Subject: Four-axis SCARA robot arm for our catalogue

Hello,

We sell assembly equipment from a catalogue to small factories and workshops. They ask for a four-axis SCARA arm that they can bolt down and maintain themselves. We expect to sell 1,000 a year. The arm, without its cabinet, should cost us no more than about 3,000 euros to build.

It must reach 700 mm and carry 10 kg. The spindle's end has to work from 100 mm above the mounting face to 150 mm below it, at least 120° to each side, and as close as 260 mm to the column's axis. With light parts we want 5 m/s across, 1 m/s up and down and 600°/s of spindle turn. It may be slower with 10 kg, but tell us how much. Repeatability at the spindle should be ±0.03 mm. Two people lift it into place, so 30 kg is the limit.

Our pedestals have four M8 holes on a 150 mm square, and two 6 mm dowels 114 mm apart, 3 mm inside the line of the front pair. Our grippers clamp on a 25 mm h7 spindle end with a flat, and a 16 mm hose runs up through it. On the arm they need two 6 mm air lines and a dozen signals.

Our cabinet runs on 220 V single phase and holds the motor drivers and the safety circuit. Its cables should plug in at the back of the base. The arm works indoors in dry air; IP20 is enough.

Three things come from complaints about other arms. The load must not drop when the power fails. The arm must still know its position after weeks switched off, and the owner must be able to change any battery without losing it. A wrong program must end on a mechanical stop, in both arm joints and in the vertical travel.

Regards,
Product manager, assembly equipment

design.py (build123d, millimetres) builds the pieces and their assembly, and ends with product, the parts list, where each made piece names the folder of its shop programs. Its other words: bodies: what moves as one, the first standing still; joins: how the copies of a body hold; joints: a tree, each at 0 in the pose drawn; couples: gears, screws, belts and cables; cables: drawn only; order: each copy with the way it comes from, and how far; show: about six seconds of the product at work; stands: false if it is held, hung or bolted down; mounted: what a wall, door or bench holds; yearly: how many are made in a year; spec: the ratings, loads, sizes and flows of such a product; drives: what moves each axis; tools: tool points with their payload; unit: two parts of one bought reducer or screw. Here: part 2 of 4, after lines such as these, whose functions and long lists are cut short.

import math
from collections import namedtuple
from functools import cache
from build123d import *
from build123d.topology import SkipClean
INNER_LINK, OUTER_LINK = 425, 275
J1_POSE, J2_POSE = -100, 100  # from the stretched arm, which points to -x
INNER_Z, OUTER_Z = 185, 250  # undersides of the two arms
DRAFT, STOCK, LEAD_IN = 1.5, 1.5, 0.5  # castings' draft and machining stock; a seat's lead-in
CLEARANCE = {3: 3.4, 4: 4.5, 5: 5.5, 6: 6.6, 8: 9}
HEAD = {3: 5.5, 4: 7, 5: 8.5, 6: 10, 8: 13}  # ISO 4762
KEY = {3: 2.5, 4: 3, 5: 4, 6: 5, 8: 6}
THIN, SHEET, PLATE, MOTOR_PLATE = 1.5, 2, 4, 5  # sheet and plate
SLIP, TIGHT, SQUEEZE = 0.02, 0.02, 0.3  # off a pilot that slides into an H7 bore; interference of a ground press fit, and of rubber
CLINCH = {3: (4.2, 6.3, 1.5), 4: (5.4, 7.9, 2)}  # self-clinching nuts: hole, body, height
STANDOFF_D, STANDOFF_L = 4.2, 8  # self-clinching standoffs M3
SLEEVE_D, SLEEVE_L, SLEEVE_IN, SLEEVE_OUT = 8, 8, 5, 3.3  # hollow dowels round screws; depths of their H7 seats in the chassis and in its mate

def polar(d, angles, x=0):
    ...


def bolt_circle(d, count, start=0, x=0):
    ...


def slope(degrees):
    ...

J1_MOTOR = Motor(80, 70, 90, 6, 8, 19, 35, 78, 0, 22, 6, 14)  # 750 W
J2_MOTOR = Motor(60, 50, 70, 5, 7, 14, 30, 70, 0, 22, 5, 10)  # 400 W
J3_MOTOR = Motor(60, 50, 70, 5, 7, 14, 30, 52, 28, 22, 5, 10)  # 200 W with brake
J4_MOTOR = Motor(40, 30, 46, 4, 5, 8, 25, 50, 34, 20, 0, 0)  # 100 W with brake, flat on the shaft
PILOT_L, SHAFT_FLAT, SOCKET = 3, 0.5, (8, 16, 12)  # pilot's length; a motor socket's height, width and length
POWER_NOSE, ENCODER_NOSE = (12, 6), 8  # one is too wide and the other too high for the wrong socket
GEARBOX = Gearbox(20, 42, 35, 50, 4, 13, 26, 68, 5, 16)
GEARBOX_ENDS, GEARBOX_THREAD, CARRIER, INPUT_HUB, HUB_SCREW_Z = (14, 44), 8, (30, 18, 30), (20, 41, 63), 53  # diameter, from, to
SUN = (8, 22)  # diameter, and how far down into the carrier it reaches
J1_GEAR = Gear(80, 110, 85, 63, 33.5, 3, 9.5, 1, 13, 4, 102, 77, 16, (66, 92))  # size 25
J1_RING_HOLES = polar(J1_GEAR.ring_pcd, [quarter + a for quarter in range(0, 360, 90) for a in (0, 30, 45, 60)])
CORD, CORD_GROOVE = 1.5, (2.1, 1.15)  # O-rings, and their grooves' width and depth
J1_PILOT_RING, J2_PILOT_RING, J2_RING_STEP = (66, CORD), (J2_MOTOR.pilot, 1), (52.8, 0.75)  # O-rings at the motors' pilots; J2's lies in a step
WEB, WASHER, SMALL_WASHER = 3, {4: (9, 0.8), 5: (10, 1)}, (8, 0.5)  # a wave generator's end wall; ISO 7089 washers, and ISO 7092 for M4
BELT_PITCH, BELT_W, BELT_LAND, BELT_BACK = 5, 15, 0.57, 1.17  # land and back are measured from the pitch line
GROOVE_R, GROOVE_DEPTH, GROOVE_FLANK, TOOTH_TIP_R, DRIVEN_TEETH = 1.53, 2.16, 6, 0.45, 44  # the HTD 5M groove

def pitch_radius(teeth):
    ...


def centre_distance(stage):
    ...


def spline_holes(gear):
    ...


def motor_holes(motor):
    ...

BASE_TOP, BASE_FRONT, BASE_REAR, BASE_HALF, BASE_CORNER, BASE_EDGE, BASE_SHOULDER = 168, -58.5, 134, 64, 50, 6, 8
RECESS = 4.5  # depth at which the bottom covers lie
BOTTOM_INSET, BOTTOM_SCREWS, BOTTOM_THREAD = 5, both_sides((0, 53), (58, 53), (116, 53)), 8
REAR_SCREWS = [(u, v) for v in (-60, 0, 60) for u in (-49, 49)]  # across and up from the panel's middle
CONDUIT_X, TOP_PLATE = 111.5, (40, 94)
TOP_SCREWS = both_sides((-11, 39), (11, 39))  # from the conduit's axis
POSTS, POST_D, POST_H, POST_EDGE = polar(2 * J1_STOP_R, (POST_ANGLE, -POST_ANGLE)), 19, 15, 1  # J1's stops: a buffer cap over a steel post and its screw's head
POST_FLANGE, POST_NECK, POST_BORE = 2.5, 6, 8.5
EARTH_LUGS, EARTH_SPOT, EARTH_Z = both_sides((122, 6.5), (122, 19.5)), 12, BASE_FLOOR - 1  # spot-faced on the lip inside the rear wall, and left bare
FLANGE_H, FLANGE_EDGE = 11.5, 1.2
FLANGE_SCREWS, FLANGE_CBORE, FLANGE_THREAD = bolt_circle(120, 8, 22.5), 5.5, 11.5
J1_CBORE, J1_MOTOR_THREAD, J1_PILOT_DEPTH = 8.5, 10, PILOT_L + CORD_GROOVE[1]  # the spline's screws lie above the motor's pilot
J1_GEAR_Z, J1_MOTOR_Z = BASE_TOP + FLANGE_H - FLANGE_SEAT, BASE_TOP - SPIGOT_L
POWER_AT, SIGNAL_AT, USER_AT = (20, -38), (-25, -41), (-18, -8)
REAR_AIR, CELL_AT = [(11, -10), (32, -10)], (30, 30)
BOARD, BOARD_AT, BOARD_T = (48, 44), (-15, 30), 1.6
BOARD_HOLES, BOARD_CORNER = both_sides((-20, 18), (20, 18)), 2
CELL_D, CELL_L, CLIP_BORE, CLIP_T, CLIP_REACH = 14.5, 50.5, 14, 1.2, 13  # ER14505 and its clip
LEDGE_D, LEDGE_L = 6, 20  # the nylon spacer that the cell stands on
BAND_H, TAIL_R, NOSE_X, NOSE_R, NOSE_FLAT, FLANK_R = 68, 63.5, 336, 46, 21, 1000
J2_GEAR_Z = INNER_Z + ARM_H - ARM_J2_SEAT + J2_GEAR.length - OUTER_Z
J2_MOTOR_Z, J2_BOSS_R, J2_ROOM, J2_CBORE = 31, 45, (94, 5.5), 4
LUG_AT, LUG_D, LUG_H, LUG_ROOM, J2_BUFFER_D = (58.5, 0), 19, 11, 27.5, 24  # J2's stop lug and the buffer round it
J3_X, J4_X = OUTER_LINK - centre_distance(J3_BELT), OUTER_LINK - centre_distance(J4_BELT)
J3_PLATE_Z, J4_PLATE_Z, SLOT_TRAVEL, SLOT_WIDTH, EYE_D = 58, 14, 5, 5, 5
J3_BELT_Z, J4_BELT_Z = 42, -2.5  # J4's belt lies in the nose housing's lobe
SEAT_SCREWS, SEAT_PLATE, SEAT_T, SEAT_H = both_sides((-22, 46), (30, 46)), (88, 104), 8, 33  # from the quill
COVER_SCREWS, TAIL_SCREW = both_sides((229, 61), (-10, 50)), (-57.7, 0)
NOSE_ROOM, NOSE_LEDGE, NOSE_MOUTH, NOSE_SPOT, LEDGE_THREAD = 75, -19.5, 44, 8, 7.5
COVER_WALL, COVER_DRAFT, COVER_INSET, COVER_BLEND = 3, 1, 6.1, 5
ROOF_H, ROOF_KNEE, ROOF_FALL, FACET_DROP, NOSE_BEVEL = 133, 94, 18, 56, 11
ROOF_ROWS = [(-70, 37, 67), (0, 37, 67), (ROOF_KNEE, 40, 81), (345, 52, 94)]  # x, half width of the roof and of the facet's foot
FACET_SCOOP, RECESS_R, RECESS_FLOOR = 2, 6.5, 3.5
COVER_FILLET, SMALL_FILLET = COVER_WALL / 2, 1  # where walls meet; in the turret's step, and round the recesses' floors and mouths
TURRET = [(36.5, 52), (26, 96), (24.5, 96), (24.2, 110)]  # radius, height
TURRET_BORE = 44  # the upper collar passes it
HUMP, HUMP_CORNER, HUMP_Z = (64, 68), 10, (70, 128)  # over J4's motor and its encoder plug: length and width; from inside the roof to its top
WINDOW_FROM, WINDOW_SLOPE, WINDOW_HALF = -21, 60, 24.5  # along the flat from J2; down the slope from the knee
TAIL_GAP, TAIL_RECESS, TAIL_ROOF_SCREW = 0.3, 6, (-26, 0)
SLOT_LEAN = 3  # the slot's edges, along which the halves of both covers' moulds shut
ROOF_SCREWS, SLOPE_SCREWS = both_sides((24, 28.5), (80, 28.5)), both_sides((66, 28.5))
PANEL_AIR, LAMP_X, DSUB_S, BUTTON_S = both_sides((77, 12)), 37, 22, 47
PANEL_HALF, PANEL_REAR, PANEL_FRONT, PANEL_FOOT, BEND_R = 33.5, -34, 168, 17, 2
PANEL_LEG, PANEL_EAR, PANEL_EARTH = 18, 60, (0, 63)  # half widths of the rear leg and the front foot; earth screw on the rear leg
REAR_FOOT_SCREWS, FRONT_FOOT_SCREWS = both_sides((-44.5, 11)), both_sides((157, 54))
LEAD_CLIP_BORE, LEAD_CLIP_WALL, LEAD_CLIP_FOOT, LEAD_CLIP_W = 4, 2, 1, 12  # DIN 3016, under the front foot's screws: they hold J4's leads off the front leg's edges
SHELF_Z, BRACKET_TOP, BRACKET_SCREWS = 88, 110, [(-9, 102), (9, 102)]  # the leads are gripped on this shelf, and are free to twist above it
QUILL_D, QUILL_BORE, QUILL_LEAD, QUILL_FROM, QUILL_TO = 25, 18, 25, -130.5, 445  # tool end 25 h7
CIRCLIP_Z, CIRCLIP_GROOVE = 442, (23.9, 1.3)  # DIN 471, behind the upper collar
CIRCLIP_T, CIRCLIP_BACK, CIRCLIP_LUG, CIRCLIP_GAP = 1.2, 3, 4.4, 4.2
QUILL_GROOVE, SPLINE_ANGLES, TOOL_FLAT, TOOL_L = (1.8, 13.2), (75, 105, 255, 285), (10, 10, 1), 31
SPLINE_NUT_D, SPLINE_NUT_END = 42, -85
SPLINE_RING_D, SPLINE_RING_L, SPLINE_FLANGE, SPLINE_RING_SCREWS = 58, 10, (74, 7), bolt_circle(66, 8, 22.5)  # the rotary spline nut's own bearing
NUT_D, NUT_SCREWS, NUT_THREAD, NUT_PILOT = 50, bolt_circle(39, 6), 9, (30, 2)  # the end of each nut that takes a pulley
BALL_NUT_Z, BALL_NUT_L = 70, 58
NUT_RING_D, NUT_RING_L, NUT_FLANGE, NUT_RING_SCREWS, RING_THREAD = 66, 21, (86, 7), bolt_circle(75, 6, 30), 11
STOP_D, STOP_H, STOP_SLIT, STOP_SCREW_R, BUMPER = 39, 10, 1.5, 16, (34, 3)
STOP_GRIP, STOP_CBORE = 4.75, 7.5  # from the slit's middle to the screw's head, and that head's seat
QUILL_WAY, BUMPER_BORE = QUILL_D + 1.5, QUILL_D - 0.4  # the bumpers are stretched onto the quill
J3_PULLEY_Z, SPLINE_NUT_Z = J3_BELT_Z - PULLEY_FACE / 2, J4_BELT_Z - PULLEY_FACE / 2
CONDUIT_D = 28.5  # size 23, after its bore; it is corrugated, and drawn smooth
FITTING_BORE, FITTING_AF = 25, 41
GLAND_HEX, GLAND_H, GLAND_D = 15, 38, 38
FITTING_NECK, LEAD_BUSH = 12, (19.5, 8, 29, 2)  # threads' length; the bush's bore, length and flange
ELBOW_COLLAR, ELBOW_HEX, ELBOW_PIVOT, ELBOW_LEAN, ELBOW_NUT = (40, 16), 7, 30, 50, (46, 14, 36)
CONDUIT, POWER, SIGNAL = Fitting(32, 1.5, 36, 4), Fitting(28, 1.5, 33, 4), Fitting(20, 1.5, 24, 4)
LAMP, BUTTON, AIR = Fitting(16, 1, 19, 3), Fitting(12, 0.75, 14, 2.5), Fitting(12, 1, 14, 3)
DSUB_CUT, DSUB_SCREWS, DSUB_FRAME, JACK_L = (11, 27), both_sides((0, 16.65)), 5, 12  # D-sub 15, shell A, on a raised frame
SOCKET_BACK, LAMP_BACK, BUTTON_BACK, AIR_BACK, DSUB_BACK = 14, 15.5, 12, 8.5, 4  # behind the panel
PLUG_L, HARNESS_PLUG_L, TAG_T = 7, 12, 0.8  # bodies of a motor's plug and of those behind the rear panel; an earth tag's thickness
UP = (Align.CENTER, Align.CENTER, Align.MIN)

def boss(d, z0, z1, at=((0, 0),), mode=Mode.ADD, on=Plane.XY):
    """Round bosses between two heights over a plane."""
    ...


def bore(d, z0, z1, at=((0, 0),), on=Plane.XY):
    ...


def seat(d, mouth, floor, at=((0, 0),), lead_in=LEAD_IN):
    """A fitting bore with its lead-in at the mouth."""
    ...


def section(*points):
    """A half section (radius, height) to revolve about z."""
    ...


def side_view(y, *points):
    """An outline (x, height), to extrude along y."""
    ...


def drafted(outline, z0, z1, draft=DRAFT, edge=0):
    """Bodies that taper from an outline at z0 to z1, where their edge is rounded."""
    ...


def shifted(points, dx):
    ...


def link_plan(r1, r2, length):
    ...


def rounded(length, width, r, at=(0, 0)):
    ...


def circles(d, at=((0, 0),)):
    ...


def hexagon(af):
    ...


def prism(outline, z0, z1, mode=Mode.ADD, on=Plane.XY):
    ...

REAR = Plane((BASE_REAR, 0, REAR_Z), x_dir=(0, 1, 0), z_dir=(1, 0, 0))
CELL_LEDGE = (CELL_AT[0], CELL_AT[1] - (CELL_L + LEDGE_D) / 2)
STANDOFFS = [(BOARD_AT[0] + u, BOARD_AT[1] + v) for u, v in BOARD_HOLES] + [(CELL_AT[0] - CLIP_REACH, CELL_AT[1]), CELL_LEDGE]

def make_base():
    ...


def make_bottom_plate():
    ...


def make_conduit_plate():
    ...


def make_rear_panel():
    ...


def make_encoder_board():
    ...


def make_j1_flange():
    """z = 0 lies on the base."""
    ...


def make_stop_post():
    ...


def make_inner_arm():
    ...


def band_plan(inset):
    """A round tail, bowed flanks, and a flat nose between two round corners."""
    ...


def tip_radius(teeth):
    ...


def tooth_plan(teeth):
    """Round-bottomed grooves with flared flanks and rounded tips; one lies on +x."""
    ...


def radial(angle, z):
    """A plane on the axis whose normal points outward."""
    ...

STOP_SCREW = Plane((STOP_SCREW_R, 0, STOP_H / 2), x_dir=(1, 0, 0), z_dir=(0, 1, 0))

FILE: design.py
def make_stop_collar():
    """Slit, and drawn shut by an M4 screw across the slit."""
    with BuildPart() as collar:
        boss(STOP_D, 0, STOP_H)
        bore(QUILL_D, 0, STOP_H)
        chamfer(collar.edges().filter_by(GeomType.CIRCLE), LEAD_IN)
        Box(STOP_D, STOP_SLIT, STOP_H, align=(Align.MIN, Align.CENTER, Align.MIN), mode=Mode.SUBTRACT)
        bore(4, 0, -STOP_D / 2, on=STOP_SCREW)
        bore(CLEARANCE[4], 0, STOP_D / 2, on=STOP_SCREW)
        bore(STOP_CBORE, STOP_GRIP, STOP_D / 2, on=STOP_SCREW)
    return collar.part


def make_bumper():
    with BuildPart() as ring:
        boss(BUMPER[0], 0, BUMPER[1])
        bore(BUMPER_BORE, 0, BUMPER[1])
    return ring.part


# ================================================================ cover and user panel
def roof_height(x):
    return ROOF_H - max(x - ROOF_KNEE, 0) * slope(ROOF_FALL)


def roof_row(x, half, foot, inset):
    """The cover's top across the arm: a flat roof between two slightly hollow facets."""
    top = roof_height(x) - inset / (math.cos(math.radians(ROOF_FALL)) if x > ROOF_KNEE else 1)
    x -= inset * slope(ROOF_FALL / 2) * (x == ROOF_KNEE)
    x += 2 * inset * (x == 0)  # inside, the facets' crease lies ahead of the rear recesses' fillets
    half, foot, low = half - inset / 2, foot - inset / 2, top - FACET_DROP
    middle = ((half + foot) / 2 - FACET_SCOOP, (top + low) / 2)
    with BuildLine(Plane.YZ.offset(x)) as row:
        Line((-half, top), (half, top))
        ThreePointArc((half, top), middle, (foot, low))
        Polyline((foot, low), (foot, -20), (-foot, -20), (-foot, low))
        ThreePointArc((-foot, low), (-middle[0], middle[1]), (-half, top))
    return row.wire()


def recess_plan(grow):
    with BuildSketch() as plan:
        with Locations(*[(x, y + math.copysign(10, y)) for x, y in COVER_SCREWS]):
            SlotCenterToCenter(20, 2 * (RECESS_R + grow), rotation=90)
    return plan.sketch


def recesses(plan, grow, floor):
    """Upright hollows for screws, which widen upward by the draft; a floor above the rim has a fillet round it."""
    levels = [plan(grow + (z - floor) * slope(COVER_DRAFT)).moved(Pos(0, 0, z)).wires() for z in (floor, ROOF_H / 2, ROOF_H + 5)]
    hollows = [Solid.make_loft(wires) for wires in zip(*levels)]
    return [hollow.fillet(SMALL_FILLET, hollow.faces().sort_by(Axis.Z)[0].edges()) if floor > 0 else hollow for hollow in hollows]


def above_rim(edges):
    return [edge for edge in edges if edge.bounding_box().max.Z > 0]


@cache
def cover_body(inset):
    """The cover as a solid, or with an inset the room inside it."""
    front, below = NOSE_X - COVER_INSET - inset, -5 if inset else 0
    brow = roof_height(front) - inset
    (r0, z0), (r1, z1), (r2, _), (r3, z3) = TURRET
    with BuildPart() as body:
        loft([band_plan(COVER_INSET + inset + z * slope(COVER_DRAFT)).moved(Pos(0, 0, z)) for z in (below, ROOF_H / 2, ROOF_H + 5)])
        add(Solid.make_loft([roof_row(*row, inset) for row in ROOF_ROWS], ruled=True), mode=Mode.INTERSECT)
        extrude(side_view(-80, (front + 2, brow - NOSE_BEVEL - 4), (front + 2, brow + 10), (front - NOSE_BEVEL, brow + 10)), amount=160, dir=(0, 1, 0), mode=Mode.SUBTRACT)
        fillet([edge for edge in body.edges() if edge.bounding_box().min.Z > 0.1], COVER_BLEND - inset)
        if inset:
            turret = section((0, z0 - 5), (r0 - inset + 1, z0 - 5), (r1 - inset + 1.2, z1 - inset), (TURRET_BORE / 2 + 0.3, z1), (TURRET_BORE / 2, z3 + 5), (0, z3 + 5))
        else:
            turret = section((0, z0), (r0, z0), (r1, z1), (r2, z1), (r3, z3 - 0.8), (r3 - 0.8, z3), (0, z3))
            turret = turret.fillet_2d(SMALL_FILLET, [turret.vertices().sort_by_distance((r2, 0, z1))[0]])
        add(Solid.revolve(turret, 360, Axis.Z).moved(Pos(OUTER_LINK, 0, 0)))
        fillet(body.edges(Select.NEW), COVER_FILLET + inset)
        add(recesses(recess_plan, inset, below if inset else RECESS_FLOOR), mode=Mode.SUBTRACT)
        fillet(above_rim(body.edges(Select.NEW)), COVER_FILLET if inset else SMALL_FILLET)
        hump = rounded(HUMP[0] - 2 * inset, HUMP[1] - 2 * inset, HUMP_CORNER - inset, (J4_X + 6, 0))
        add(drafted(hump, HUMP_Z[0], HUMP_Z[1] - inset, COVER_DRAFT, COVER_BLEND - inset))
    return body.part


def down_slope(s, lift=0):
    """x and height of a point s down the roof's slope from the knee, lifted square to it."""
    fall = math.radians(ROOF_FALL)
    return ROOF_KNEE + s * math.cos(fall) + lift * math.sin(fall), ROOF_H - s * math.sin(fall) + lift * math.cos(fall)


SLOPE = Plane(Pos(ROOF_KNEE, 0, ROOF_H) * Rot(0, ROOF_FALL, 0))
WINDOW_TO = down_slope(WINDOW_SLOPE)[0]


@cache
def cover_shell():
    with BuildPart() as shell:
        add(cover_body(0))
        add(cover_body(COVER_WALL), mode=Mode.SUBTRACT)
    return shell.part


def window(front, gap=0):
    """The slot through roof and tail; it widens downward, so the cover lifts off the tail cover."""
    rear, half = -TAIL_R - 20, WINDOW_HALF - gap
    return drafted(rounded(front - rear, 2 * half, 5 if front > 0 else 1, ((front + rear) / 2, 0)), ROOF_H + 1, -1, -SLOT_LEAN)[0]


def make_cover():
    with BuildPart() as cover:
        add(cover_shell())
        add(window(WINDOW_TO), mode=Mode.SUBTRACT)
        bore(4, ROOF_H - 5, ROOF_H + 1, ROOF_SCREWS)
        bore(4.6, ROOF_H - 30, ROOF_H, [(down_slope(s, -COVER_WALL / 2)[0], y) for s, y in SLOPE_SCREWS])
        bore(CLEARANCE[4], 0, RECESS_FLOOR, COVER_SCREWS)
    return cover.part


def tail_recess_plan(grow):
    size = 2 * (TAIL_RECESS + grow)
    return rounded(2 * size, size, 2 + grow, (TAIL_SCREW[0] - size / 2, 0))


@cache
def tail_room():
    """The room inside, round the back of the tail cover's recess."""
    with BuildPart() as room:
        add(cover_body(COVER_WALL))
        add(recesses(tail_recess_plan, COVER_WALL, -5), mode=Mode.SUBTRACT)
        fillet(above_rim(room.edges(Select.NEW)), COVER_FILLET)
    return room.part


def make_tail_cover():
    """The strip of roof and tail that the cover's slot leaves open, with a recess for the screw in its foot."""
    with BuildPart() as tail:
        add(cover_body(0))
        add(tail_room(), mode=Mode.SUBTRACT)
        add(window(WINDOW_FROM, TAIL_GAP), mode=Mode.INTERSECT)
        add(recesses(tail_recess_plan, 0, RECESS_FLOOR), mode=Mode.SUBTRACT)
        add(drafted(rounded(SMALL_WASHER[0], SMALL_WASHER[0], 1.5, TAIL_SCREW), 0, RECESS_FLOOR, COVER_DRAFT))
        bore(CLEARANCE[4], 0, RECESS_FLOOR, [TAIL_SCREW])
        bore(CLEARANCE[3], ROOF_H - 5, ROOF_H + 1, [TAIL_ROOF_SCREW])
    return tail.part


def bent_strip(corners, thickness, half):
    """Sheet bent across y along a line of corners (x, height), which is its middle plane."""
    with BuildSketch(Plane.XZ) as edge:
        with BuildLine():
            FilletPolyline(*corners, radius=BEND_R + thickness / 2)
        trace(line_width=thickness)
    return extrude(edge.sketch, amount=half, both=True, mode=Mode.PRIVATE)


def panel_line():
    lift, rear, front = -COVER_WALL - SHEET / 2, PANEL_REAR + SHEET / 2, PANEL_FRONT - SHEET / 2
    low, knee, top = J2_MOTOR_Z - BAND_H + SHEET / 2, ROOF_KNEE + lift * slope(ROOF_FALL / 2), ROOF_H + lift
    return [(PANEL_REAR - PANEL_FOOT, low), (rear, low), (rear, top), (knee, top), (front, top - (front - knee) * slope(ROOF_FALL)), (front, SHEET / 2), (PANEL_FRONT - PANEL_FOOT, SHEET / 2)]


PANEL_FLAT, PANEL_SLOPE = Plane.XY.offset(ROOF_H - COVER_WALL), SLOPE.offset(-COVER_WALL)
LEG = Plane((PANEL_REAR, 0, 0), x_dir=(0, -1, 0), z_dir=(-1, 0, 0))
PANEL_NUTS = [(3, ROOF_SCREWS + [TAIL_ROOF_SCREW], PANEL_FLAT), (3, SLOPE_SCREWS, PANEL_SLOPE), (4, [PANEL_EARTH] + BRACKET_SCREWS, LEG)]


def make_user_panel():
    """Its origin is the cover's."""
    with BuildPart() as panel:
        add(bent_strip(panel_line(), SHEET, PANEL_HALF))
        with Locations((PANEL_REAR + 8, PANEL_LEG, 0), (PANEL_REAR + 8, -PANEL_LEG - 20, 0)):
            Box(40, 20, 400, align=(Align.MAX, Align.MIN, Align.CENTER), mode=Mode.SUBTRACT)
        with Locations((PANEL_FRONT - PANEL_FOOT, 0, 0)):
            Box(PANEL_FOOT - SHEET - BEND_R - 1, 2 * PANEL_EAR, SHEET, align=(Align.MIN, Align.CENTER, Align.MIN))
        for fitting, at, on in ((CONDUIT, [(0, 0)], PANEL_FLAT), (LAMP, [(LAMP_X, 0)], PANEL_FLAT), (AIR, PANEL_AIR, PANEL_FLAT), (BUTTON, [(BUTTON_S, 0)], PANEL_SLOPE)):
            bore(fitting.d + 0.3, -SHEET, 0, at, on)
        prism(rounded(*DSUB_CUT, 2, (DSUB_S, 0)), -SHEET, 0, Mode.SUBTRACT, PANEL_SLOPE)
        bore(CLEARANCE[3], -SHEET, 0, shifted(DSUB_SCREWS, DSUB_S), PANEL_SLOPE)
        for m, at, on in PANEL_NUTS:
            bore(CLINCH[m][0], -SHEET, 0, at, on)
        bore(CLEARANCE[5], -BAND_H, SHEET, REAR_FOOT_SCREWS + FRONT_FOOT_SCREWS)
    return panel.part


def bracket_line():
    x, z = PANEL_REAR + 1.5 * SHEET, SHELF_Z - SHEET / 2
    return [(x, BRACKET_TOP), (x, z), (PANEL_LEG, z)]


def make_lead_bracket():
    """An angle on the user panel's rear leg, with a hole for the bush under the elbow. Its origin is the cover's."""
    with BuildPart() as bracket:
        add(bent_strip(bracket_line(), SHEET, PANEL_LEG))
        fillet(bracket.edges().filter_by(Axis.Z).group_by(Axis.X)[-1], 6)
        bore(FITTING_BORE, SHELF_Z - SHEET, SHELF_Z)
        bore(CLEARANCE[4], -2 * SHEET, -SHEET, BRACKET_SCREWS, LEG)
    return bracket.part


# ================================================================ servo motors (z = 0 is the flange's face, the shaft points down)
def motor_plan(motor):
    with BuildSketch() as plan:
        RectangleRounded(motor.frame, motor.frame, motor.frame / 10)
        with PolarLocations(motor.pcd / 2 + 6, 4, 45):  # room for the screws' heads and their key
            SlotCenterToCenter(12, HEAD[motor.screw] + 1.5, mode=Mode.SUBTRACT)
    return plan.sketch


def socket_plane(motor, z):
    """The face of a socket on the motor's -x side."""
    return Plane((-motor.frame / 2 - 4, 0, z), x_dir=(0, 1, 0), z_dir=(-1, 0, 0))


def power_socket(motor):
    return socket_plane(motor, motor.stator_l - 9)


def encoder_socket(motor):
    return socket_plane(motor, motor.stator_l + motor.brake_l + motor.encoder_l - 9)


def power_nose(grow=0):
    """Two cut corners key the plug."""
    with BuildSketch() as plan:
        Rectangle(*[size + 2 * grow for size in POWER_NOSE])
        chamfer(plan.vertices().group_by(Axis.Y)[0], 1.5)
    return plan.sketch


def round_nose(d, grow=0):
    """A flat keys the plug."""
    with BuildSketch() as plan:
        Circle(d / 2 + grow)
        split(bisect_by=Plane.XZ.offset(d / 2 - 0.8 + grow), keep=Keep.BOTTOM)
    return plan.sketch


def socket(nose, on):
    prism(rounded(SOCKET[1], SOCKET[0] + 2, 1), -4, 0, on=on)
    prism(nose, -5, 0, Mode.SUBTRACT, on)


def rotor_d(motor):
    return motor.frame / 2


def stator(motor):
    with BuildPart() as case:
        prism(rounded(motor.frame, motor.frame, motor.frame / 10), 0, motor.flange)
        prism(motor_plan(motor), motor.flange, motor.stator_l)
        boss(motor.pilot - SLIP, -PILOT_L, 0)
        chamfer(case.edges().sort_by(Axis.Z)[0], LEAD_IN)
        bore(CLEARANCE[motor.screw], 0, motor.flange, motor_holes(motor))
        bore(motor.shaft + 0.06, -PILOT_L, motor.stator_l)
        bore(rotor_d(motor) + 1, 10, motor.stator_l - 8)
        socket(power_nose(), power_socket(motor))
    return case.part


def rotor(motor):
    end, r = -motor.shaft_l, motor.shaft / 2
    with BuildPart() as shaft:
        boss(motor.shaft, end, motor.stator_l + motor.brake_l + 8)
        chamfer(shaft.edges().sort_by(Axis.Z)[0], LEAD_IN)
        boss(rotor_d(motor), 10.05, motor.stator_l - 8.05)
        if motor.key:
            add(parallel_key(motor), mode=Mode.SUBTRACT)
            bore(end_screw(motor), end, end + 12)
        else:
            with Locations((r - SHAFT_FLAT, 0, end)):
                Box(2, motor.shaft, 18, align=(Align.MIN, Align.CENTER, Align.MIN), mode=Mode.SUBTRACT)
    return shaft.part


def key_depth(motor):
    return motor.key / 2 + 0.5


def end_screw(motor):
    return 5 if motor.shaft > 14 else 4


def encoder(motor):
    low = motor.stator_l + motor.brake_l
    with BuildPart() as cap:
        prism(motor_plan(motor), low, low + motor.encoder_l)
        bore(motor.shaft + 2, low, low + 10)
        socket(round_nose(ENCODER_NOSE), encoder_socket(motor))
    return cap.part


def brake(motor):
    low = motor.stator_l
    with BuildPart() as case:
        prism(motor_plan(motor), low, low + motor.brake_l)
        bore(motor.shaft + 0.1, low, low + motor.brake_l)
    return case.part


def parallel_key(motor):
    """DIN 6885 A, as it lies in its motor's shaft."""
    with BuildPart() as key:
        with BuildSketch(Plane.YZ.offset(motor.shaft / 2 - key_depth(motor))):
            with Locations((0, 1 - motor.shaft_l + motor.key_l / 2)):
                SlotOverall(motor.key_l, motor.key, rotation=90)
        extrude(amount=motor.key)
    return key.part


def keyed_bore(motor, mouth, end):
    seat(motor.shaft + SLIP, mouth, end)
    with Locations((0, 0, min(mouth, end))):
        Box(motor.shaft / 2 + motor.key - key_depth(motor) + 0.3, motor.key + SLIP, abs(end - mouth), align=(Align.MIN, Align.CENTER, Align.MIN), mode=Mode.SUBTRACT)


def motor_plug(nose):
    with BuildPart() as plug:
        prism(nose, -4.5, 0)
        prism(rounded(SOCKET[1], SOCKET[0] + 2, 2), 0, PLUG_L)
    return plug.part


# ================================================================ planetary gearbox (z = 0 is the output face, the shaft points down)
HUB_SCREW = radial(0, HUB_SCREW_Z)


def make_gearbox_case():
    frame, top, (low, high) = rounded(GEARBOX.frame, GEARBOX.frame, 3), GEARBOX.length, GEARBOX_ENDS
    with BuildPart() as case:
        prism(frame, 0, low)
        boss(GEARBOX.frame - 1, low, high)
        prism(frame, high, top)
        boss(GEARBOX.pilot - SLIP, -PILOT_L, 0)
        chamfer(case.edges().sort_by(Axis.Z)[0], LEAD_IN)
        bore(GEARBOX.shaft + 2.06, -PILOT_L, top)
        for d, z0, z1 in (CARRIER, INPUT_HUB):
            bore(d + 0.06, z0 - 0.05, z1 + 0.05)
        seat(J4_MOTOR.pilot, top, top - PILOT_L - 1)
        bore(GEARBOX.screw, 0, GEARBOX_THREAD, motor_holes(GEARBOX))
        bore(J4_MOTOR.screw, top - GEARBOX_THREAD, top, motor_holes(J4_MOTOR))
        bore(6, 0, GEARBOX.frame, on=HUB_SCREW)
    return case.part


def make_gearbox_output():
    """The shaft, with the planet carrier on its inner end."""
    with BuildPart() as shaft:
        boss(GEARBOX.shaft, -GEARBOX.shaft_l, -PILOT_L)
        chamfer(shaft.edges().sort_by(Axis.Z)[0], LEAD_IN)
        boss(GEARBOX.shaft + 2, -PILOT_L, CARRIER[1])
        boss(*CARRIER)
        bore(SUN[0] + 0.1, SUN[1] - 0.1, CARRIER[2])
        add(parallel_key(GEARBOX), mode=Mode.SUBTRACT)
    return shaft.part


def make_gearbox_input():
    """The hub, with the sun wheel's shaft below it."""
    with BuildPart() as hub:
        boss(*INPUT_HUB)
        boss(*SUN, INPUT_HUB[1])
        seat(J4_MOTOR.shaft + SLIP, INPUT_HUB[2], GEARBOX.length - J4_MOTOR.shaft_l - 0.5)
        bore(4, 0, INPUT_HUB[0], on=HUB_SCREW)
    return hub.part


# ================================================================ strain wave gears
def race(gear, grow=0):
    """The crossed rollers' track: a V round the circular spline."""
    r, z = gear.spline_d / 2, (gear.ring_from + gear.length - gear.brim) / 2
    return section((r - 1, z - 3.5 - grow), (r + 2.5 + grow, z), (r - 1, z + 3.5 + grow))


def cord_groove(bore_d, face, way):
    middle = (bore_d + CORD) / 2
    inner, outer, floor = middle - CORD_GROOVE[0] / 2, middle + CORD_GROOVE[0] / 2, face + way * CORD_GROOVE[1]
    add(Solid.revolve(section((inner, face), (outer, face), (outer, floor), (inner, floor)), 360, Axis.Z), mode=Mode.SUBTRACT)


def circular_spline(gear):
    """With the inner ring of the output bearing."""
    top = gear.length - gear.brim - 1
    with BuildPart() as spline:
        boss(gear.spline_d - SLIP, 0, top)
        chamfer(spline.edges().sort_by(Axis.Z)[0], 0.3)
        revolve(race(gear), Axis.Z)
        bore(gear.teeth_d + 0.1, gear.teeth_from - 1, gear.teeth_to)
        bore(gear.teeth_d + 3, gear.teeth_to, top)
        bore(gear.screw, 0, 8, spline_holes(gear))
        cord_groove(gear.seals[0], 0, 1)
    return spline.part


def output_ring(gear, holes):
    top = gear.length - gear.brim
    with BuildPart() as ring:
        boss(gear.od - SLIP, gear.ring_from, top)
        chamfer(ring.edges().sort_by(Axis.Z)[0], LEAD_IN)
        bore(gear.spline_d + 0.6, gear.ring_from, top)
        revolve(race(gear, 0.04), Axis.Z, mode=Mode.SUBTRACT)
        bore(gear.screw, gear.ring_from, top, holes)
    return ring.part


def flexspline(gear, holes):
    r, top, inner = gear.teeth_d / 2, gear.length, gear.spline_d / 2 + 0.3
    brim = (gear.od - SLIP) / 2
    with BuildPart() as hat:
        revolve(section((r - 0.6, gear.teeth_from), (r, gear.teeth_from), (r, top - gear.brim + 0.6), (inner, top - gear.brim + 0.6), (inner, top - gear.brim), (brim, top - gear.brim),
                        (brim, top - 0.3), (brim - 0.3, top), (inner, top), (inner, top - gear.brim + 1.2), (r - 0.6, top - gear.brim + 1.2)), Axis.Z)
        bore(CLEARANCE[gear.screw], top - gear.brim, top, holes)
        cord_groove(gear.seals[1], top, -1)
    return hat.part


def shaft_end(gear):
    return J1_MOTOR_Z + J1_MOTOR.shaft_l - J1_GEAR_Z if gear is J1_GEAR else J2_GEAR_Z - J2_MOTOR_Z + J2_MOTOR.shaft_l


def wave_generator(gear, motor):
    end = shaft_end(gear)
    with BuildPart() as generator:
        boss(gear.teeth_d - 1.3, gear.teeth_from + 1, gear.teeth_to - 1)  # the cam in its thin ball bearing
        chamfer(generator.edges().filter_by(GeomType.CIRCLE), LEAD_IN)
        boss(motor.shaft + 12, 1, end + WEB)
        keyed_bore(motor, 1, end)
        bore(CLEARANCE[end_screw(motor)], end, end + WEB)
    return generator.part


def o_ring(d, cord=CORD):
    with BuildPart() as ring:
        Torus((d + cord) / 2, cord / 2)
    return ring.part


# ================================================================ ball screw spline
def spline_tracks(grow=0):
    with BuildSketch() as tracks:
        with Locations(*polar(QUILL_D + 1, SPLINE_ANGLES)):
            Circle(1.5 - grow)
    return tracks.sketch


def stack(slice_, step, count):
    """Copies of a slice, one on the other, as one solid."""
    if count == 1:
        return slice_
    half = stack(slice_, step, count // 2)
    odd = [slice_.moved(Pos(0, 0, step * (count - 1)))] * (count % 2)
    return half.fuse(half.moved(Pos(0, 0, step * (count // 2))), *odd, glue=True)


def make_quill():
    """Hollow, with a two-start ball groove for the lift and four straight tracks for the turn; all run out through the top, where the nuts go on."""
    step, (ball, radius) = QUILL_LEAD / 2, QUILL_GROOVE
    r, floor, width = QUILL_D / 2, CIRCLIP_GROOVE[0] / 2, CIRCLIP_GROOVE[1]
    start = QUILL_FROM + TOOL_L + STOP_H
    count = int((QUILL_TO - start) / step)
    with BuildSketch() as tube:
        Circle(QUILL_D / 2)
        Circle(QUILL_BORE / 2, mode=Mode.SUBTRACT)
        add(spline_tracks(), mode=Mode.SUBTRACT)
    path = Edge.make_helix(QUILL_LEAD, 0.8 * QUILL_LEAD, radius, center=(0, 0, -0.15 * QUILL_LEAD))
    groove = Solid.sweep(Face(Wire.make_circle(ball, Plane(path @ 0, z_dir=path % 0))), path, is_frenet=True)
    with BuildPart() as turn:
        prism(tube.sketch, 0, step)
        add([groove, groove.rotate(Axis.Z, 180)], mode=Mode.SUBTRACT)
    with BuildPart() as tool_end:
        prism(tube.sketch, QUILL_FROM, start)
        revolve(section((QUILL_D / 2 - LEAD_IN, QUILL_FROM), (QUILL_D / 2 + 1, QUILL_FROM), (QUILL_D / 2 + 1, QUILL_FROM + 1 + LEAD_IN)), Axis.Z, mode=Mode.SUBTRACT)
        with Locations((QUILL_D / 2 - TOOL_FLAT[2], 0, QUILL_FROM + TOOL_FLAT[0])):
            Box(2, QUILL_D, TOOL_FLAT[1], align=(Align.MIN, Align.CENTER, Align.MIN), mode=Mode.SUBTRACT)
    with BuildPart() as top_end:
        add(turn.part.moved(Pos(0, 0, start + count * step)))
        revolve(section((0, QUILL_TO), (r - LEAD_IN, QUILL_TO), (r + 1, QUILL_TO - 1 - LEAD_IN), (r + 1, QUILL_TO + step), (0, QUILL_TO + step)), Axis.Z, mode=Mode.SUBTRACT)
        revolve(section((floor, CIRCLIP_Z), (r + 1, CIRCLIP_Z), (r + 1, CIRCLIP_Z + width), (floor, CIRCLIP_Z + width)), Axis.Z, mode=Mode.SUBTRACT)
    with SkipClean():
        return tool_end.part.fuse(stack(turn.part, step, count).moved(Pos(0, 0, start)), top_end.part, glue=True)


def make_circlip():
    r, across = CIRCLIP_GROOVE[0] / 2, CIRCLIP_GAP / 2 + 2
    with BuildPart() as ring:
        with BuildSketch():
            with Locations((0, 0.2 * CIRCLIP_BACK)):  # it thins toward its lugs
                Circle(r + 0.8 * CIRCLIP_BACK)
            Rectangle(CIRCLIP_GAP + 8, r + CIRCLIP_LUG, align=(Align.CENTER, Align.MAX))
            Circle(r + CIRCLIP_LUG, mode=Mode.INTERSECT)
            Circle(r, mode=Mode.SUBTRACT)
            Rectangle(CIRCLIP_GAP, 2 * r, align=(Align.CENTER, Align.MAX), mode=Mode.SUBTRACT)
            with Locations((-across, -r - 1.8), (across, -r - 1.8)):
                Circle(1, mode=Mode.SUBTRACT)
        extrude(amount=CIRCLIP_T)
    return ring.part


NUT_RING_Z, SPLINE_RING_TOP = BAND_H + SEAT_H, NOSE_LEDGE + SPLINE_FLANGE[1]
BALL_NUT_ROWS, SPLINE_NUT_ROWS = (NUT_RING_Z - 14, NUT_RING_Z), (NOSE_LEDGE - 6.5, NOSE_LEDGE + 3.5)


def nut_races(rows, grow=0):
    r = NUT_D / 2
    return [section((r - 1, z - 3 - grow), (r + 2 + grow, z), (r - 1, z + 3 + grow)) for z in rows]


def pulley_seat(face, way):
    """The pilot and the threads in a nut's end."""
    seat(NUT_PILOT[0], face, face + way * (NUT_PILOT[1] + 0.5))
    bore(4, face, face + way * NUT_THREAD, NUT_SCREWS)


def make_spline_nut():
    with BuildPart() as nut:
        boss(SPLINE_NUT_D, SPLINE_NUT_END, SPLINE_NUT_Z)
        chamfer(nut.edges().sort_by(Axis.Z)[0], 1)
        boss(NUT_D, NOSE_LEDGE - SPLINE_RING_L, SPLINE_NUT_Z)
        revolve(nut_races(SPLINE_NUT_ROWS), Axis.Z)
        bore(QUILL_D + 0.06, SPLINE_NUT_END, SPLINE_NUT_Z)
        prism(spline_tracks(0.03), SPLINE_NUT_END + 6, SPLINE_NUT_Z - 6)  # the rows of balls
        pulley_seat(SPLINE_NUT_Z, -1)
    return nut.part


def make_spline_nut_ring():
    """Outer ring of the nut's own two-row angular contact bearing."""
    low = NOSE_LEDGE - SPLINE_RING_L
    with BuildPart() as ring:
        boss(SPLINE_RING_D - SLIP, low, NOSE_LEDGE)
        chamfer(ring.edges().sort_by(Axis.Z)[0], LEAD_IN)
        boss(SPLINE_FLANGE[0], NOSE_LEDGE, SPLINE_RING_TOP)
        bore(NUT_D + 0.6, low, SPLINE_RING_TOP)
        revolve(nut_races(SPLINE_NUT_ROWS, 0.04), Axis.Z, mode=Mode.SUBTRACT)
        bore(CLEARANCE[3], NOSE_LEDGE, SPLINE_RING_TOP, SPLINE_RING_SCREWS)
        bore(6, SPLINE_RING_TOP - 3, SPLINE_RING_TOP, SPLINE_RING_SCREWS)
    return ring.part


def make_ball_nut():
    with BuildPart() as nut:
        boss(NUT_D, BALL_NUT_Z, BALL_NUT_Z + BALL_NUT_L)
        chamfer(nut.edges().filter_by(GeomType.CIRCLE), LEAD_IN)
        revolve(nut_races(BALL_NUT_ROWS), Axis.Z)
        bore(QUILL_D + 0.06, BALL_NUT_Z, BALL_NUT_Z + BALL_NUT_L)  # its balls are not drawn
        pulley_seat(BALL_NUT_Z, 1)
    return nut.part


def make_ball_nut_ring():
    """Outer ring of the nut's own two-row angular contact bearing."""
    with BuildPart() as ring:
        boss(NUT_RING_D - SLIP, NUT_RING_Z - NUT_RING_L, NUT_RING_Z)
        chamfer(ring.edges().sort_by(Axis.Z)[0], LEAD_IN)
        boss(NUT_FLANGE[0], NUT_RING_Z, NUT_RING_Z + NUT_FLANGE[1])
        bore(NUT_D + 0.6, NUT_RING_Z - NUT_RING_L, NUT_RING_Z + NUT_FLANGE[1])
        revolve(nut_races(BALL_NUT_ROWS, 0.04), Axis.Z, mode=Mode.SUBTRACT)
        bore(CLEARANCE[5], NUT_RING_Z, NUT_RING_Z + NUT_FLANGE[1], NUT_RING_SCREWS)
    return ring.part


# ================================================================ belts and driving pulleys (z = 0 is the belt's middle)
def belt_point(stage, s, h):
    """The point s along the belt from the top of the driving pulley, and h outside its pitch line."""
    r1, r2, c = pitch_radius(stage.driver), pitch_radius(DRIVEN_TEETH), centre_distance(stage)
    a = math.asin((r1 - r2) / c)
    run, wrap = c * math.cos(a), r2 * (math.pi - 2 * a)
    if s < run:
        return (r1 + h) * math.sin(a) + s * math.cos(a), (r1 + h) * math.cos(a) - s * math.sin(a)
    if s < run + wrap:
        t = math.pi / 2 - a - (s - run) / r2
        return c + (r2 + h) * math.cos(t), (r2 + h) * math.sin(t)
    if s < 2 * run + wrap:
        s -= run + wrap
        return c + (r2 + h) * math.sin(a) - s * math.cos(a), -(r2 + h) * math.cos(a) - s * math.sin(a)
    t = a - math.pi / 2 - (s - 2 * run - wrap) / r1
    return (r1 + h) * math.cos(t), (r1 + h) * math.sin(t)


def belt_phase(stage):
    """How far along the belt its first tooth lies, so that one sits in the driven pulley's groove on +x."""
    r1, r2, c = pitch_radius(stage.driver), pitch_radius(DRIVEN_TEETH), centre_distance(stage)
    a = math.asin((r1 - r2) / c)
    return (c * math.cos(a) + r2 * (math.pi / 2 - a)) % BELT_PITCH


def belt(stage):
    half, deep = GROOVE_R - 0.15, BELT_LAND + GROOVE_DEPTH - 0.15
    tooth = [(-half, -BELT_LAND), (-0.85 * half, -0.7 * deep), (0, -deep), (0.85 * half, -0.7 * deep), (half, -BELT_LAND)]
    length = stage.belt_teeth * BELT_PITCH
    inside = [belt_point(stage, (belt_phase(stage) + k * BELT_PITCH + u) % length, h) for k in range(stage.belt_teeth) for u, h in tooth]
    back = link_plan(*[pitch_radius(n) + BELT_BACK for n in (stage.driver, DRIVEN_TEETH)], centre_distance(stage))
    with BuildPart() as loop:
        prism(Face(back.face().outer_wire(), [Wire.make_polygon(inside)]), -BELT_W / 2, BELT_W / 2)
    return loop.part


def pulley_hub(stage):
    """From and to; it points up."""
    edge = BELT_W / 2 + 0.75 + stage.flange
    return edge, edge + stage.hub_l


def driving_pulley(stage, drive):
    (edge, top), r = pulley_hub(stage), tip_radius(stage.driver)
    with BuildPart() as pulley:
        prism(tooth_plan(stage.driver), -edge, edge)
        boss(2 * r + 4, edge - stage.flange, edge)
        boss(2 * r + 4, -edge, stage.flange - edge)
        boss(stage.hub, edge, top)
        keyed_bore(drive, top, -edge)
        bore(4, 0, stage.hub, on=pulley_screw(stage))
    return pulley.part


def pulley_screw(stage):
    return radial(90, sum(pulley_hub(stage)) / 2)

# ================================================================ fittings (z = 0 is the panel's face)
def make_conduit_gland():
    with BuildPart() as gland:
        prism(hexagon(FITTING_AF), 0, GLAND_HEX)
        boss(FITTING_AF + 4, 0, GLAND_HEX, mode=Mode.INTERSECT)
        boss(GLAND_D, GLAND_HEX, GLAND_H)
        fillet(gland.edges().sort_by(Axis.Z)[-1], 3)
        boss(CONDUIT.d, -FITTING_NECK, 0)
        bore(FITTING_BORE, -FITTING_NECK, GLAND_H)
        bore(CONDUIT_D + 1, GLAND_HEX, GLAND_H)
    return gland.part


def make_elbow_socket():
    d, h = ELBOW_COLLAR
    with BuildPart() as body:
        prism(hexagon(CONDUIT.af), 0, ELBOW_HEX)  # flats to hold it by while its nut is tightened
        boss(d, 0, ELBOW_HEX, mode=Mode.INTERSECT)
        boss(d, ELBOW_HEX, h)
        chamfer(body.edges().sort_by(Axis.Z)[-1], 1)
        boss(CONDUIT.d, -FITTING_NECK, 0)
        bore(FITTING_BORE, -FITTING_NECK, h)
        bore(FITTING_BORE + 5.1, ELBOW_HEX + 1, h)
        bore(FITTING_BORE + 8.1, ELBOW_HEX + 1, ELBOW_HEX + 5)  # the head's collar turns in here
    return body.part


ELBOW_WAY = Plane(Pos(0, 0, ELBOW_PIVOT) * Rot(0, ELBOW_LEAN, 0))


def make_elbow_head():
    """Swivels on its socket, and leans toward +x."""
    d, start, end = ELBOW_NUT
    with BuildPart() as head:
        boss(d, start, end, on=ELBOW_WAY)
        fillet(head.edges().filter_by(GeomType.CIRCLE), 2)
        boss(d - 6, start - 3, start, on=ELBOW_WAY)
        boss(FITTING_BORE + 8, 0, start, on=ELBOW_WAY)
        boss(FITTING_BORE + 5, ELBOW_HEX + 1.05, ELBOW_COLLAR[1] + 0.05)
        boss(FITTING_BORE + 8, ELBOW_HEX + 1.05, ELBOW_HEX + 4.95)
        boss(FITTING_BORE + 9, ELBOW_COLLAR[1] + 0.05, ELBOW_PIVOT)
        with Locations((0, 0, ELBOW_PIVOT)):
            Sphere(FITTING_BORE / 2 + 4.8, rotation=(90, 0, 0))
        with BuildSketch(Plane.XZ):  # the crest over the bend
            with Locations((-4, ELBOW_PIVOT - 5)):
                Circle(21)
            split(bisect_by=Plane.XZ.offset(-ELBOW_COLLAR[1] - 4), keep=Keep.BOTTOM)
        extrude(amount=11, both=True)
        bore(FITTING_BORE, 0, ELBOW_PIVOT)
        with Locations((0, 0, ELBOW_PIVOT)):
            Sphere(FITTING_BORE / 2 + 0.5, rotation=(90, 0, 0), mode=Mode.SUBTRACT)
        bore(FITTING_BORE, 0, end, on=ELBOW_WAY)
        bore(CONDUIT_D + 1, start + 2, end, on=ELBOW_WAY)
    return head.part


def lock_nut(fitting):
    with BuildPart() as nut:
        prism(hexagon(fitting.af), -fitting.nut, 0)
        bore(fitting.d, -fitting.nut, 0)
    return nut.part


def round_socket(fitting, outer, inner, through=False):
    """Two rings of pins; a feed-through takes a plug behind the panel too."""
    with BuildPart() as body:
        boss(fitting.d + 6, 0, 3)
        boss(fitting.d, -SOCKET_BACK, 16)
        bore(fitting.d - 4, 5, 16)
        boss(1.5, 5, 13, bolt_circle(fitting.d - 9, outer, 90 + 180 / outer) + bolt_circle(fitting.d / 2 - 4, inner))
        boss(2, 5, 16, [(0, fitting.d / 2 - 2)])  # key
        if through:
            prism(round_nose(fitting.d - 6), -SOCKET_BACK, 6 - SOCKET_BACK, Mode.SUBTRACT)
    return body.part


def harness_plug(nose, depth, body):
    """z = 0 lies on its socket's back."""
    with BuildPart() as plug:
        prism(nose, 0, depth)
        prism(body, -HARNESS_PLUG_L, 0)
    return plug.part


def make_lamp():
    with BuildPart() as lamp:
        boss(LAMP.d, -LAMP_BACK, 0)
        boss(22, 0, 8)
        with Locations((0, 0, 8)):
            Sphere(10, arc_size1=0, align=UP)
    return lamp.part


def make_brake_button():
    with BuildPart() as button:
        boss(14, 0, 1.5)
        chamfer(button.edges().sort_by(Axis.Z)[-1], 0.8)
        boss(BUTTON.d, -BUTTON_BACK, 0)
        bore(9, 1, 1.5)
        boss(8.4, 1, 1.8)
    return button.part


def make_air_union():
    with BuildPart() as union:
        prism(hexagon(AIR.af), 0, 6)
        boss(11, 6, 10)
        boss(8, 10, 11)
        boss(11.5, 11, 12)  # release ring
        boss(AIR.d, -AIR_BACK, 0)
        bore(6, -AIR_BACK, 12)
    return union.part


def dsub_shell(grow=0):
    with BuildSketch() as shell:
        Trapezoid(25 + 2 * grow, 8.2 + 2 * grow, 80, rotation=90)
        fillet(shell.vertices(), 2.4 + grow)
    return shell.sketch


DSUB_BODY = rounded(DSUB_CUT[0] - 0.6, DSUB_CUT[1] - 0.6, 2)


def make_dsub(through=False):
    with BuildPart() as body:
        prism(rounded(12.5, 39.2, 1.5), 0, DSUB_FRAME)
        prism(dsub_shell(), DSUB_FRAME, DSUB_FRAME + 6)
        prism(DSUB_BODY, -DSUB_BACK, 0)
        if through:
            prism(dsub_shell(), -DSUB_BACK, 6 - DSUB_BACK, Mode.SUBTRACT)
        bore(1, DSUB_FRAME + 1, DSUB_FRAME + 6, [(x, 2.74 * (k - (n - 1) / 2)) for x, n in ((1.42, 8), (-1.42, 7)) for k in range(n)])
        bore(3.1, 0, DSUB_FRAME, DSUB_SCREWS)
    return body.part


def make_cell():
    with BuildPart() as cell:
        boss(CELL_D, -CELL_L / 2, CELL_L / 2)
    return cell.part


def make_cell_clip():
    """A P-clip; z = 0 is its foot, and the cell lies along x."""
    r, t = CLIP_BORE / 2, CLIP_T
    with BuildPart() as clip:
        with BuildSketch(Plane.YZ):
            with Locations((0, r + t)):
                Circle(r + t)
            Rectangle(CLIP_REACH + 5, 2 * t, align=(Align.MIN, Align.MIN))
            with Locations((0, r + t)):
                Circle(r, mode=Mode.SUBTRACT)
        extrude(amount=5, both=True)
        bore(CLEARANCE[3], 0, 2 * t, [(0, CLIP_REACH)])
    return clip.part


def make_cell_ledge():
    with BuildPart() as spacer:
        boss(LEDGE_D, 0, LEDGE_L)
        bore(3.2, 0, LEDGE_L)
    return spacer.part


def make_earth_tag():
    with BuildPart() as tag:
        boss(8, 0, TAG_T)
        with Locations((0, 6, 0)):
            Box(4, 6, TAG_T, align=UP)
        boss(4.5, -8, -16, [(0, 2.25)], on=Plane.XZ)
        bore(4.3, 0, TAG_T)
    return tag.part


def make_stop_buffer():
    with BuildPart() as buffer:
        boss(POST_D, POST_FLANGE, POST_H)
        fillet(buffer.edges().sort_by(Axis.Z)[-1], POST_EDGE)
        bore(HEAD[8] - 0.5, POST_FLANGE, POST_NECK + 8)
    return buffer.part


def make_j2_buffer():
    with BuildPart() as buffer:
        boss(J2_BUFFER_D, -LUG_H, 0)
        bore(LUG_D - 0.5, -LUG_H, 0)
    return buffer.part


def make_hollow_dowel():
    with BuildPart() as sleeve:
        boss(SLEEVE_D - SLIP / 2, 0, SLEEVE_L)
        chamfer(sleeve.edges().filter_by(GeomType.CIRCLE), 0.3)
        bore(CLEARANCE[5], 0, SLEEVE_L)
    return sleeve.part


def make_lead_bush():
    """Slit; it closes round the taped leads as it is pushed into the gland's neck or the bracket's hole."""
    grip, length, flange_d, flange_t = LEAD_BUSH
    with BuildPart() as bush:
        boss(FITTING_BORE + SQUEEZE, 0, length)
        chamfer(bush.edges().sort_by(Axis.Z)[-1], 1)
        boss(flange_d, -flange_t, 0)
        bore(grip, -flange_t, length)
    return bush.part


def make_lead_clip():
    """A rubber-lined P-clip; its origin is its screw's hole in the foot's underside, and the lead lies along x."""
    r = LEAD_CLIP_BORE / 2 + LEAD_CLIP_WALL
    with BuildPart() as clip:
        with BuildSketch(Plane.YZ):
            with Locations((-CLIP_REACH, 0)):
                Circle(r, align=(Align.CENTER, Align.MIN))
                Rectangle(CLIP_REACH + LEAD_CLIP_W / 2, LEAD_CLIP_FOOT, align=(Align.MIN, Align.MIN))
            with Locations((-CLIP_REACH, r)):
                Circle(LEAD_CLIP_BORE / 2, mode=Mode.SUBTRACT)
        extrude(amount=LEAD_CLIP_W / 2, both=True)
        bore(CLEARANCE[5], 0, LEAD_CLIP_FOOT)
    return clip.part


def make_standoff():
    with BuildPart() as post:
        boss(STANDOFF_D, 0, STANDOFF_L)
        bore(3, 0, STANDOFF_L)
    return post.part


def clinch_nut(m):
    hole, d, height = CLINCH[m]
    with BuildPart() as nut:
        boss(hole, -0.9, 0)
        boss(d, 0, height)
        bore(m, -0.9, height)
    return nut.part


def make_jack_post():
    """Holds a D-sub to its panel, and takes the screw of the plug."""
    with BuildPart() as post:
        prism(hexagon(4.8), 0, 5)
        shank(3, JACK_L)
        bore(2.8, 1, 5)
    return post.part


def make_jack_nut():
    with BuildPart() as nut:
        prism(hexagon(5.5), 0, 2.4)
        boss(5.2, 2.4, 4)
        bore(3, 0, 4)
    return nut.part


# ================================================================ screws (z = 0 bears on the work)
def shank(m, length):
    add(Solid.revolve(section((0, 0), (m / 2, 0), (m / 2, 0.12 * m - length), (0.38 * m, -length), (0, -length)), 360, Axis.Z))


@cache
def cap_screw(m, length):
    with BuildPart() as screw:
        boss(HEAD[m], 0, m)
        chamfer(screw.edges().sort_by(Axis.Z)[-1], m / 10)
        shank(m, length)
        prism(hexagon(KEY[m]), 0.45 * m, m, Mode.SUBTRACT)
    return screw.part


@cache
def button_screw(m, length):
    r, h = 0.95 * m, 0.55 * m
    with BuildPart() as screw:
        with BuildSketch(Plane.XZ):
            with BuildLine():
                Polyline((0.4 * m, h), (0, h), (0, 0), (r, 0), (r, 0.15 * h))
                RadiusArc((r, 0.15 * h), (0.4 * m, h), -1.1 * m)
            make_face()
        revolve(axis=Axis.Z)
        shank(m, length)
        prism(hexagon(KEY[m] - 0.5), 0.4 * h, h, Mode.SUBTRACT)
    return screw.part


@cache
def flanged_screw(m, length):
    """ISO 7380-2."""
    with BuildPart() as screw:
        boss(2.3 * m, 0, 0.22 * m)
        add(button_screw(m, length))
    return screw.part


@cache
def sunk_screw(m, length):
    with BuildPart() as screw:
        revolve(section((0, 0), (1.12 * m, 0), (m / 2, -0.62 * m), (0, -0.62 * m)), Axis.Z)
        shank(m, length)
        prism(hexagon(KEY[m] - 0.5), -0.44 * m, 0, Mode.SUBTRACT)
    return screw.part


@cache
def set_screw(m, length):
    with BuildPart() as screw:
        shank(m, length)
        prism(hexagon(m / 2), -0.39 * length, 0, Mode.SUBTRACT)
    return screw.part


@cache
def washer_screw(m, length, washer=None):
    """A cap screw with its washer captive."""
    d, t = washer or WASHER[m]
    with BuildPart() as screw:
        add(cap_screw(m, length).moved(Pos(0, 0, t)))
        boss(d, 0, t)
    return screw.part


# ================================================================ places
FLIP = Rot(180, 0, 0)
BASE = Location()
INNER = Pos(0, 0, INNER_Z) * Rot(0, 0, 180 + J1_POSE)
OUTER = INNER * Pos(INNER_LINK, 0, OUTER_Z - INNER_Z) * Rot(0, 0, J2_POSE)
NOSE, COVER = OUTER * Pos(OUTER_LINK, 0, 0), OUTER * Pos(0, 0, BAND_H)

J1_UNIT, J1_DRIVE = Pos(0, 0, J1_GEAR_Z), Pos(0, 0, J1_MOTOR_Z) * Rot(0, 180, 0)
J1_OUTPUT, J1_INPUT = J1_UNIT * Rot(0, 0, 180 + J1_POSE), J1_UNIT * Rot(0, 0, 180)
J2_UNIT, J2_DRIVE = OUTER * Pos(0, 0, J2_GEAR_Z) * FLIP, OUTER * Pos(0, 0, J2_MOTOR_Z) * Rot(0, 0, 180)
J2_OUTPUT, J2_INPUT = INNER * Pos(INNER_LINK, 0, OUTER_Z + J2_GEAR_Z - INNER_Z) * FLIP, J2_DRIVE * Pos(0, 0, J2_GEAR_Z - J2_MOTOR_Z) * FLIP
J3_DRIVE, J4_GEARBOX = OUTER * Pos(J3_X, 0, J3_PLATE_Z + MOTOR_PLATE), OUTER * Pos(J4_X, 0, J4_PLATE_Z + PLATE)
J4_DRIVE = J4_GEARBOX * Pos(0, 0, GEARBOX.length) * Rot(0, 0, 180)
J3_PULLEY, J4_PULLEY = OUTER * Pos(J3_X, 0, J3_BELT_Z), OUTER * Pos(J4_X, 0, J4_BELT_Z)
DRIVES = [(J1_DRIVE, J1_MOTOR), (J2_DRIVE, J2_MOTOR), (J3_DRIVE, J3_MOTOR), (J4_DRIVE, J4_MOTOR)]
STOP_TURN = Rot(0, 0, 50)
STOPS = [NOSE * Pos(0, 0, z) * STOP_TURN for z in (QUILL_FROM + TOOL_L, CIRCLIP_Z - STOP_H)]

REAR_OUT, REAR_IN = REAR.location * Pos(0, 0, SHEET), REAR.location * Rot(0, 180, 0)
PANEL, PANEL_FALL = COVER * PANEL_FLAT.location, COVER * PANEL_SLOPE.location
SHELF = COVER * Pos(0, 0, SHELF_Z - SHEET)
LEAD_CLIPS = [COVER * Pos(x, y, SHEET) * Rot(0, 0, 0 if y > 0 else 180) for x, y in FRONT_FOOT_SCREWS]
GLAND = Pos(CONDUIT_X, 0, BASE_TOP)
ARCH_WAY = Vector(PANEL.position.X - CONDUIT_X, PANEL.position.Y).normalized()
SWIVEL = Pos(PANEL.position) * Rot(0, 0, math.degrees(math.atan2(-ARCH_WAY.Y, -ARCH_WAY.X)))
AIR_UNIONS = [REAR_OUT * Pos(*at) for at in REAR_AIR] + [PANEL * Pos(*at) for at in PANEL_AIR]
DSUBS = [REAR_OUT * Pos(*USER_AT) * Rot(0, 0, 90), PANEL_FALL * Pos(DSUB_S, 0, 0)]


def inside(at):
    """A place on the rear panel's inner face."""
    return REAR_IN * Pos(-at[0], at[1], 0)


INSIDE_LEG = COVER * LEG.location * Pos(0, 0, -SHEET)
EARTHS = [Pos(x, y, EARTH_Z) * Rot(0, 0, 90) for x, y in EARTH_LUGS] + [INSIDE_LEG * Pos(*PANEL_EARTH) * FLIP * Rot(0, 0, 90)]
POWER_PLUG, USER_PLUG = REAR_OUT * Pos(*POWER_AT, -SOCKET_BACK), DSUBS[0] * Pos(0, 0, -DSUB_BACK)
BOARD_PLACE = inside(BOARD_AT) * Pos(0, 0, STANDOFF_L - SHEET)
CLIP, LEDGE = [inside(at) * Pos(0, 0, STANDOFF_L - SHEET) for at in (CELL_AT, CELL_LEDGE)]
CELL = CLIP * Pos(0, 0, CLIP_BORE / 2 + CLIP_T)


def heads_up(frame, points, z):
    return [frame * Pos(x, y, z) for x, y in points]


def heads_down(frame, points, z):
    return [frame * Pos(x, y, z) * FLIP for x, y in points]


if __name__ == "__main__":
    power_plug, encoder_plug = motor_plug(power_nose(TIGHT)), motor_plug(round_nose(ENCODER_NOSE, TIGHT))
    stop_collar, bumper, air_union, hollow_dowel, conduit_nut = make_stop_collar(), make_bumper(), make_air_union(), make_hollow_dowel(), lock_nut(CONDUIT)
    stop_post, stop_buffer, earth_tag, standoff, roof_nut, leg_nut = make_stop_post(), make_stop_buffer(), make_earth_tag(), make_standoff(), clinch_nut(3), clinch_nut(4)
    lead_bush, lead_clip, jack_post, jack_nut, air_nut = make_lead_bush(), make_lead_clip(), make_jack_post(), make_jack_nut(), lock_nut(AIR)
    assembly = Compound(children=[
        BASE * make_base(),  # Base-1
        Pos(0, 0, RECESS - THIN) * make_bottom_plate(),  # Bottom plate-1
        *[p * button_screw(4, 8) for p in heads_down(BASE, BOTTOM_SCREWS, RECESS - THIN)],  # Bottom plate screw
        *[p * stop_post for p in heads_up(BASE, POSTS, BASE_TOP)],  # Stop post
        *[p * cap_screw(8, 20) for p in heads_up(BASE, POSTS, BASE_TOP + POST_NECK)],  # Stop post screw
        *[p * stop_buffer for p in heads_up(BASE, POSTS, BASE_TOP)],  # Stop buffer
        GLAND * Pos(0, 0, -PLATE) * make_conduit_plate(),  # Conduit plate-1
        *[p * sunk_screw(4, 12) for p in heads_up(GLAND, TOP_SCREWS, 0)],  # Conduit plate screw
        GLAND * make_conduit_gland(),  # Conduit gland-1
        *[p * conduit_nut for p in (GLAND * Pos(0, 0, -PLATE), PANEL * Pos(0, 0, -SHEET))],  # Conduit nut
        REAR.location * make_rear_panel(),  # Rear panel-1
        *[p * button_screw(4, 8) for p in heads_up(REAR_OUT, REAR_SCREWS, 0)],  # Rear panel screw
        REAR_OUT * Pos(*POWER_AT) * round_socket(POWER, 12, 7, through=True),  # Power socket-1
        POWER_PLUG * harness_plug(round_nose(POWER.d - 6, TIGHT), 5.5, circles(POWER.d - 2)),  # Harness power plug-1
        DSUBS[0] * make_dsub(through=True),  # User feed-through-1
        USER_PLUG * harness_plug(dsub_shell(TIGHT), 5.5, DSUB_BODY),  # Harness user plug-1
        REAR.location * Pos(*POWER_AT) * lock_nut(POWER),  # Power socket nut-1
        REAR_OUT * Pos(*SIGNAL_AT) * round_socket(SIGNAL, 8, 4),  # Signal socket-1
        REAR.location * Pos(*SIGNAL_AT) * lock_nut(SIGNAL),  # Signal socket nut-1
        *[inside(at) * Pos(0, 0, -SHEET) * standoff for at in STANDOFFS],  # Standoff
        LEDGE * make_cell_ledge(),  # Cell ledge-1
        LEDGE * Pos(0, 0, LEDGE_L) * button_screw(3, 25),  # Cell ledge screw-1
        BOARD_PLACE * make_encoder_board(),  # Encoder board-1
        *[p * button_screw(3, 8) for p in heads_up(BOARD_PLACE, BOARD_HOLES, BOARD_T)],  # Board screw
        CELL * Rot(90, 0, 0) * make_cell(),  # Back-up cell-1
        CLIP * Rot(0, 0, -90) * make_cell_clip(),  # Cell clip-1
        CLIP * Pos(CLIP_REACH, 0, 2 * CLIP_T) * button_screw(3, 8),  # Cell clip screw-1
        *[p * earth_tag for p in EARTHS],  # Earth tag
        *[p * Pos(0, 0, TAG_T) * washer_screw(4, 8) for p in EARTHS],  # Earth screw
        Pos(0, 0, BASE_TOP) * make_j1_flange(),  # J1 flange-1
        *[p * cap_screw(5, 16) for p in heads_up(BASE, FLANGE_SCREWS, BASE_TOP + FLANGE_H - FLANGE_CBORE)],  # J1 flange screw
        J1_DRIVE * Pos(0, 0, -PILOT_L - CORD_GROOVE[1] / 2) * o_ring(*J1_PILOT_RING),  # J1 pilot O-ring-1
        J1_DRIVE * stator(J1_MOTOR),  # J1 stator-1
        J1_DRIVE * rotor(J1_MOTOR),  # J1 rotor-1
        J1_DRIVE * encoder(J1_MOTOR),  # J1 encoder-1
        *[p * cap_screw(6, 16) for p in heads_up(J1_DRIVE, motor_holes(J1_MOTOR), J1_MOTOR.flange)],  # J1 motor screw
        J1_DRIVE * parallel_key(J1_MOTOR),  # J1 key-1
        J1_INPUT * wave_generator(J1_GEAR, J1_MOTOR),  # J1 wave generator-1
        J1_UNIT * Pos(0, 0, shaft_end(J1_GEAR) + WEB) * washer_screw(5, 12),  # J1 generator screw-1
        J1_UNIT * circular_spline(J1_GEAR),  # J1 circular spline-1
        *[p * cap_screw(4, 16) for p in heads_down(BASE, spline_holes(J1_GEAR), J1_MOTOR_Z + J1_CBORE)],  # J1 spline screw
        J1_OUTPUT * output_ring(J1_GEAR, J1_RING_HOLES),  # J1 output bearing ring-1
        J1_OUTPUT * flexspline(J1_GEAR, J1_RING_HOLES),  # J1 flexspline-1
        J1_UNIT * Pos(0, 0, CORD_GROOVE[1] / 2) * o_ring(J1_GEAR.seals[0]),  # J1 spline O-ring-1
        J1_UNIT * Pos(0, 0, J1_GEAR.length - CORD_GROOVE[1] / 2) * o_ring(J1_GEAR.seals[1]),  # J1 brim O-ring-1
        INNER * make_inner_arm(),  # Inner arm-1
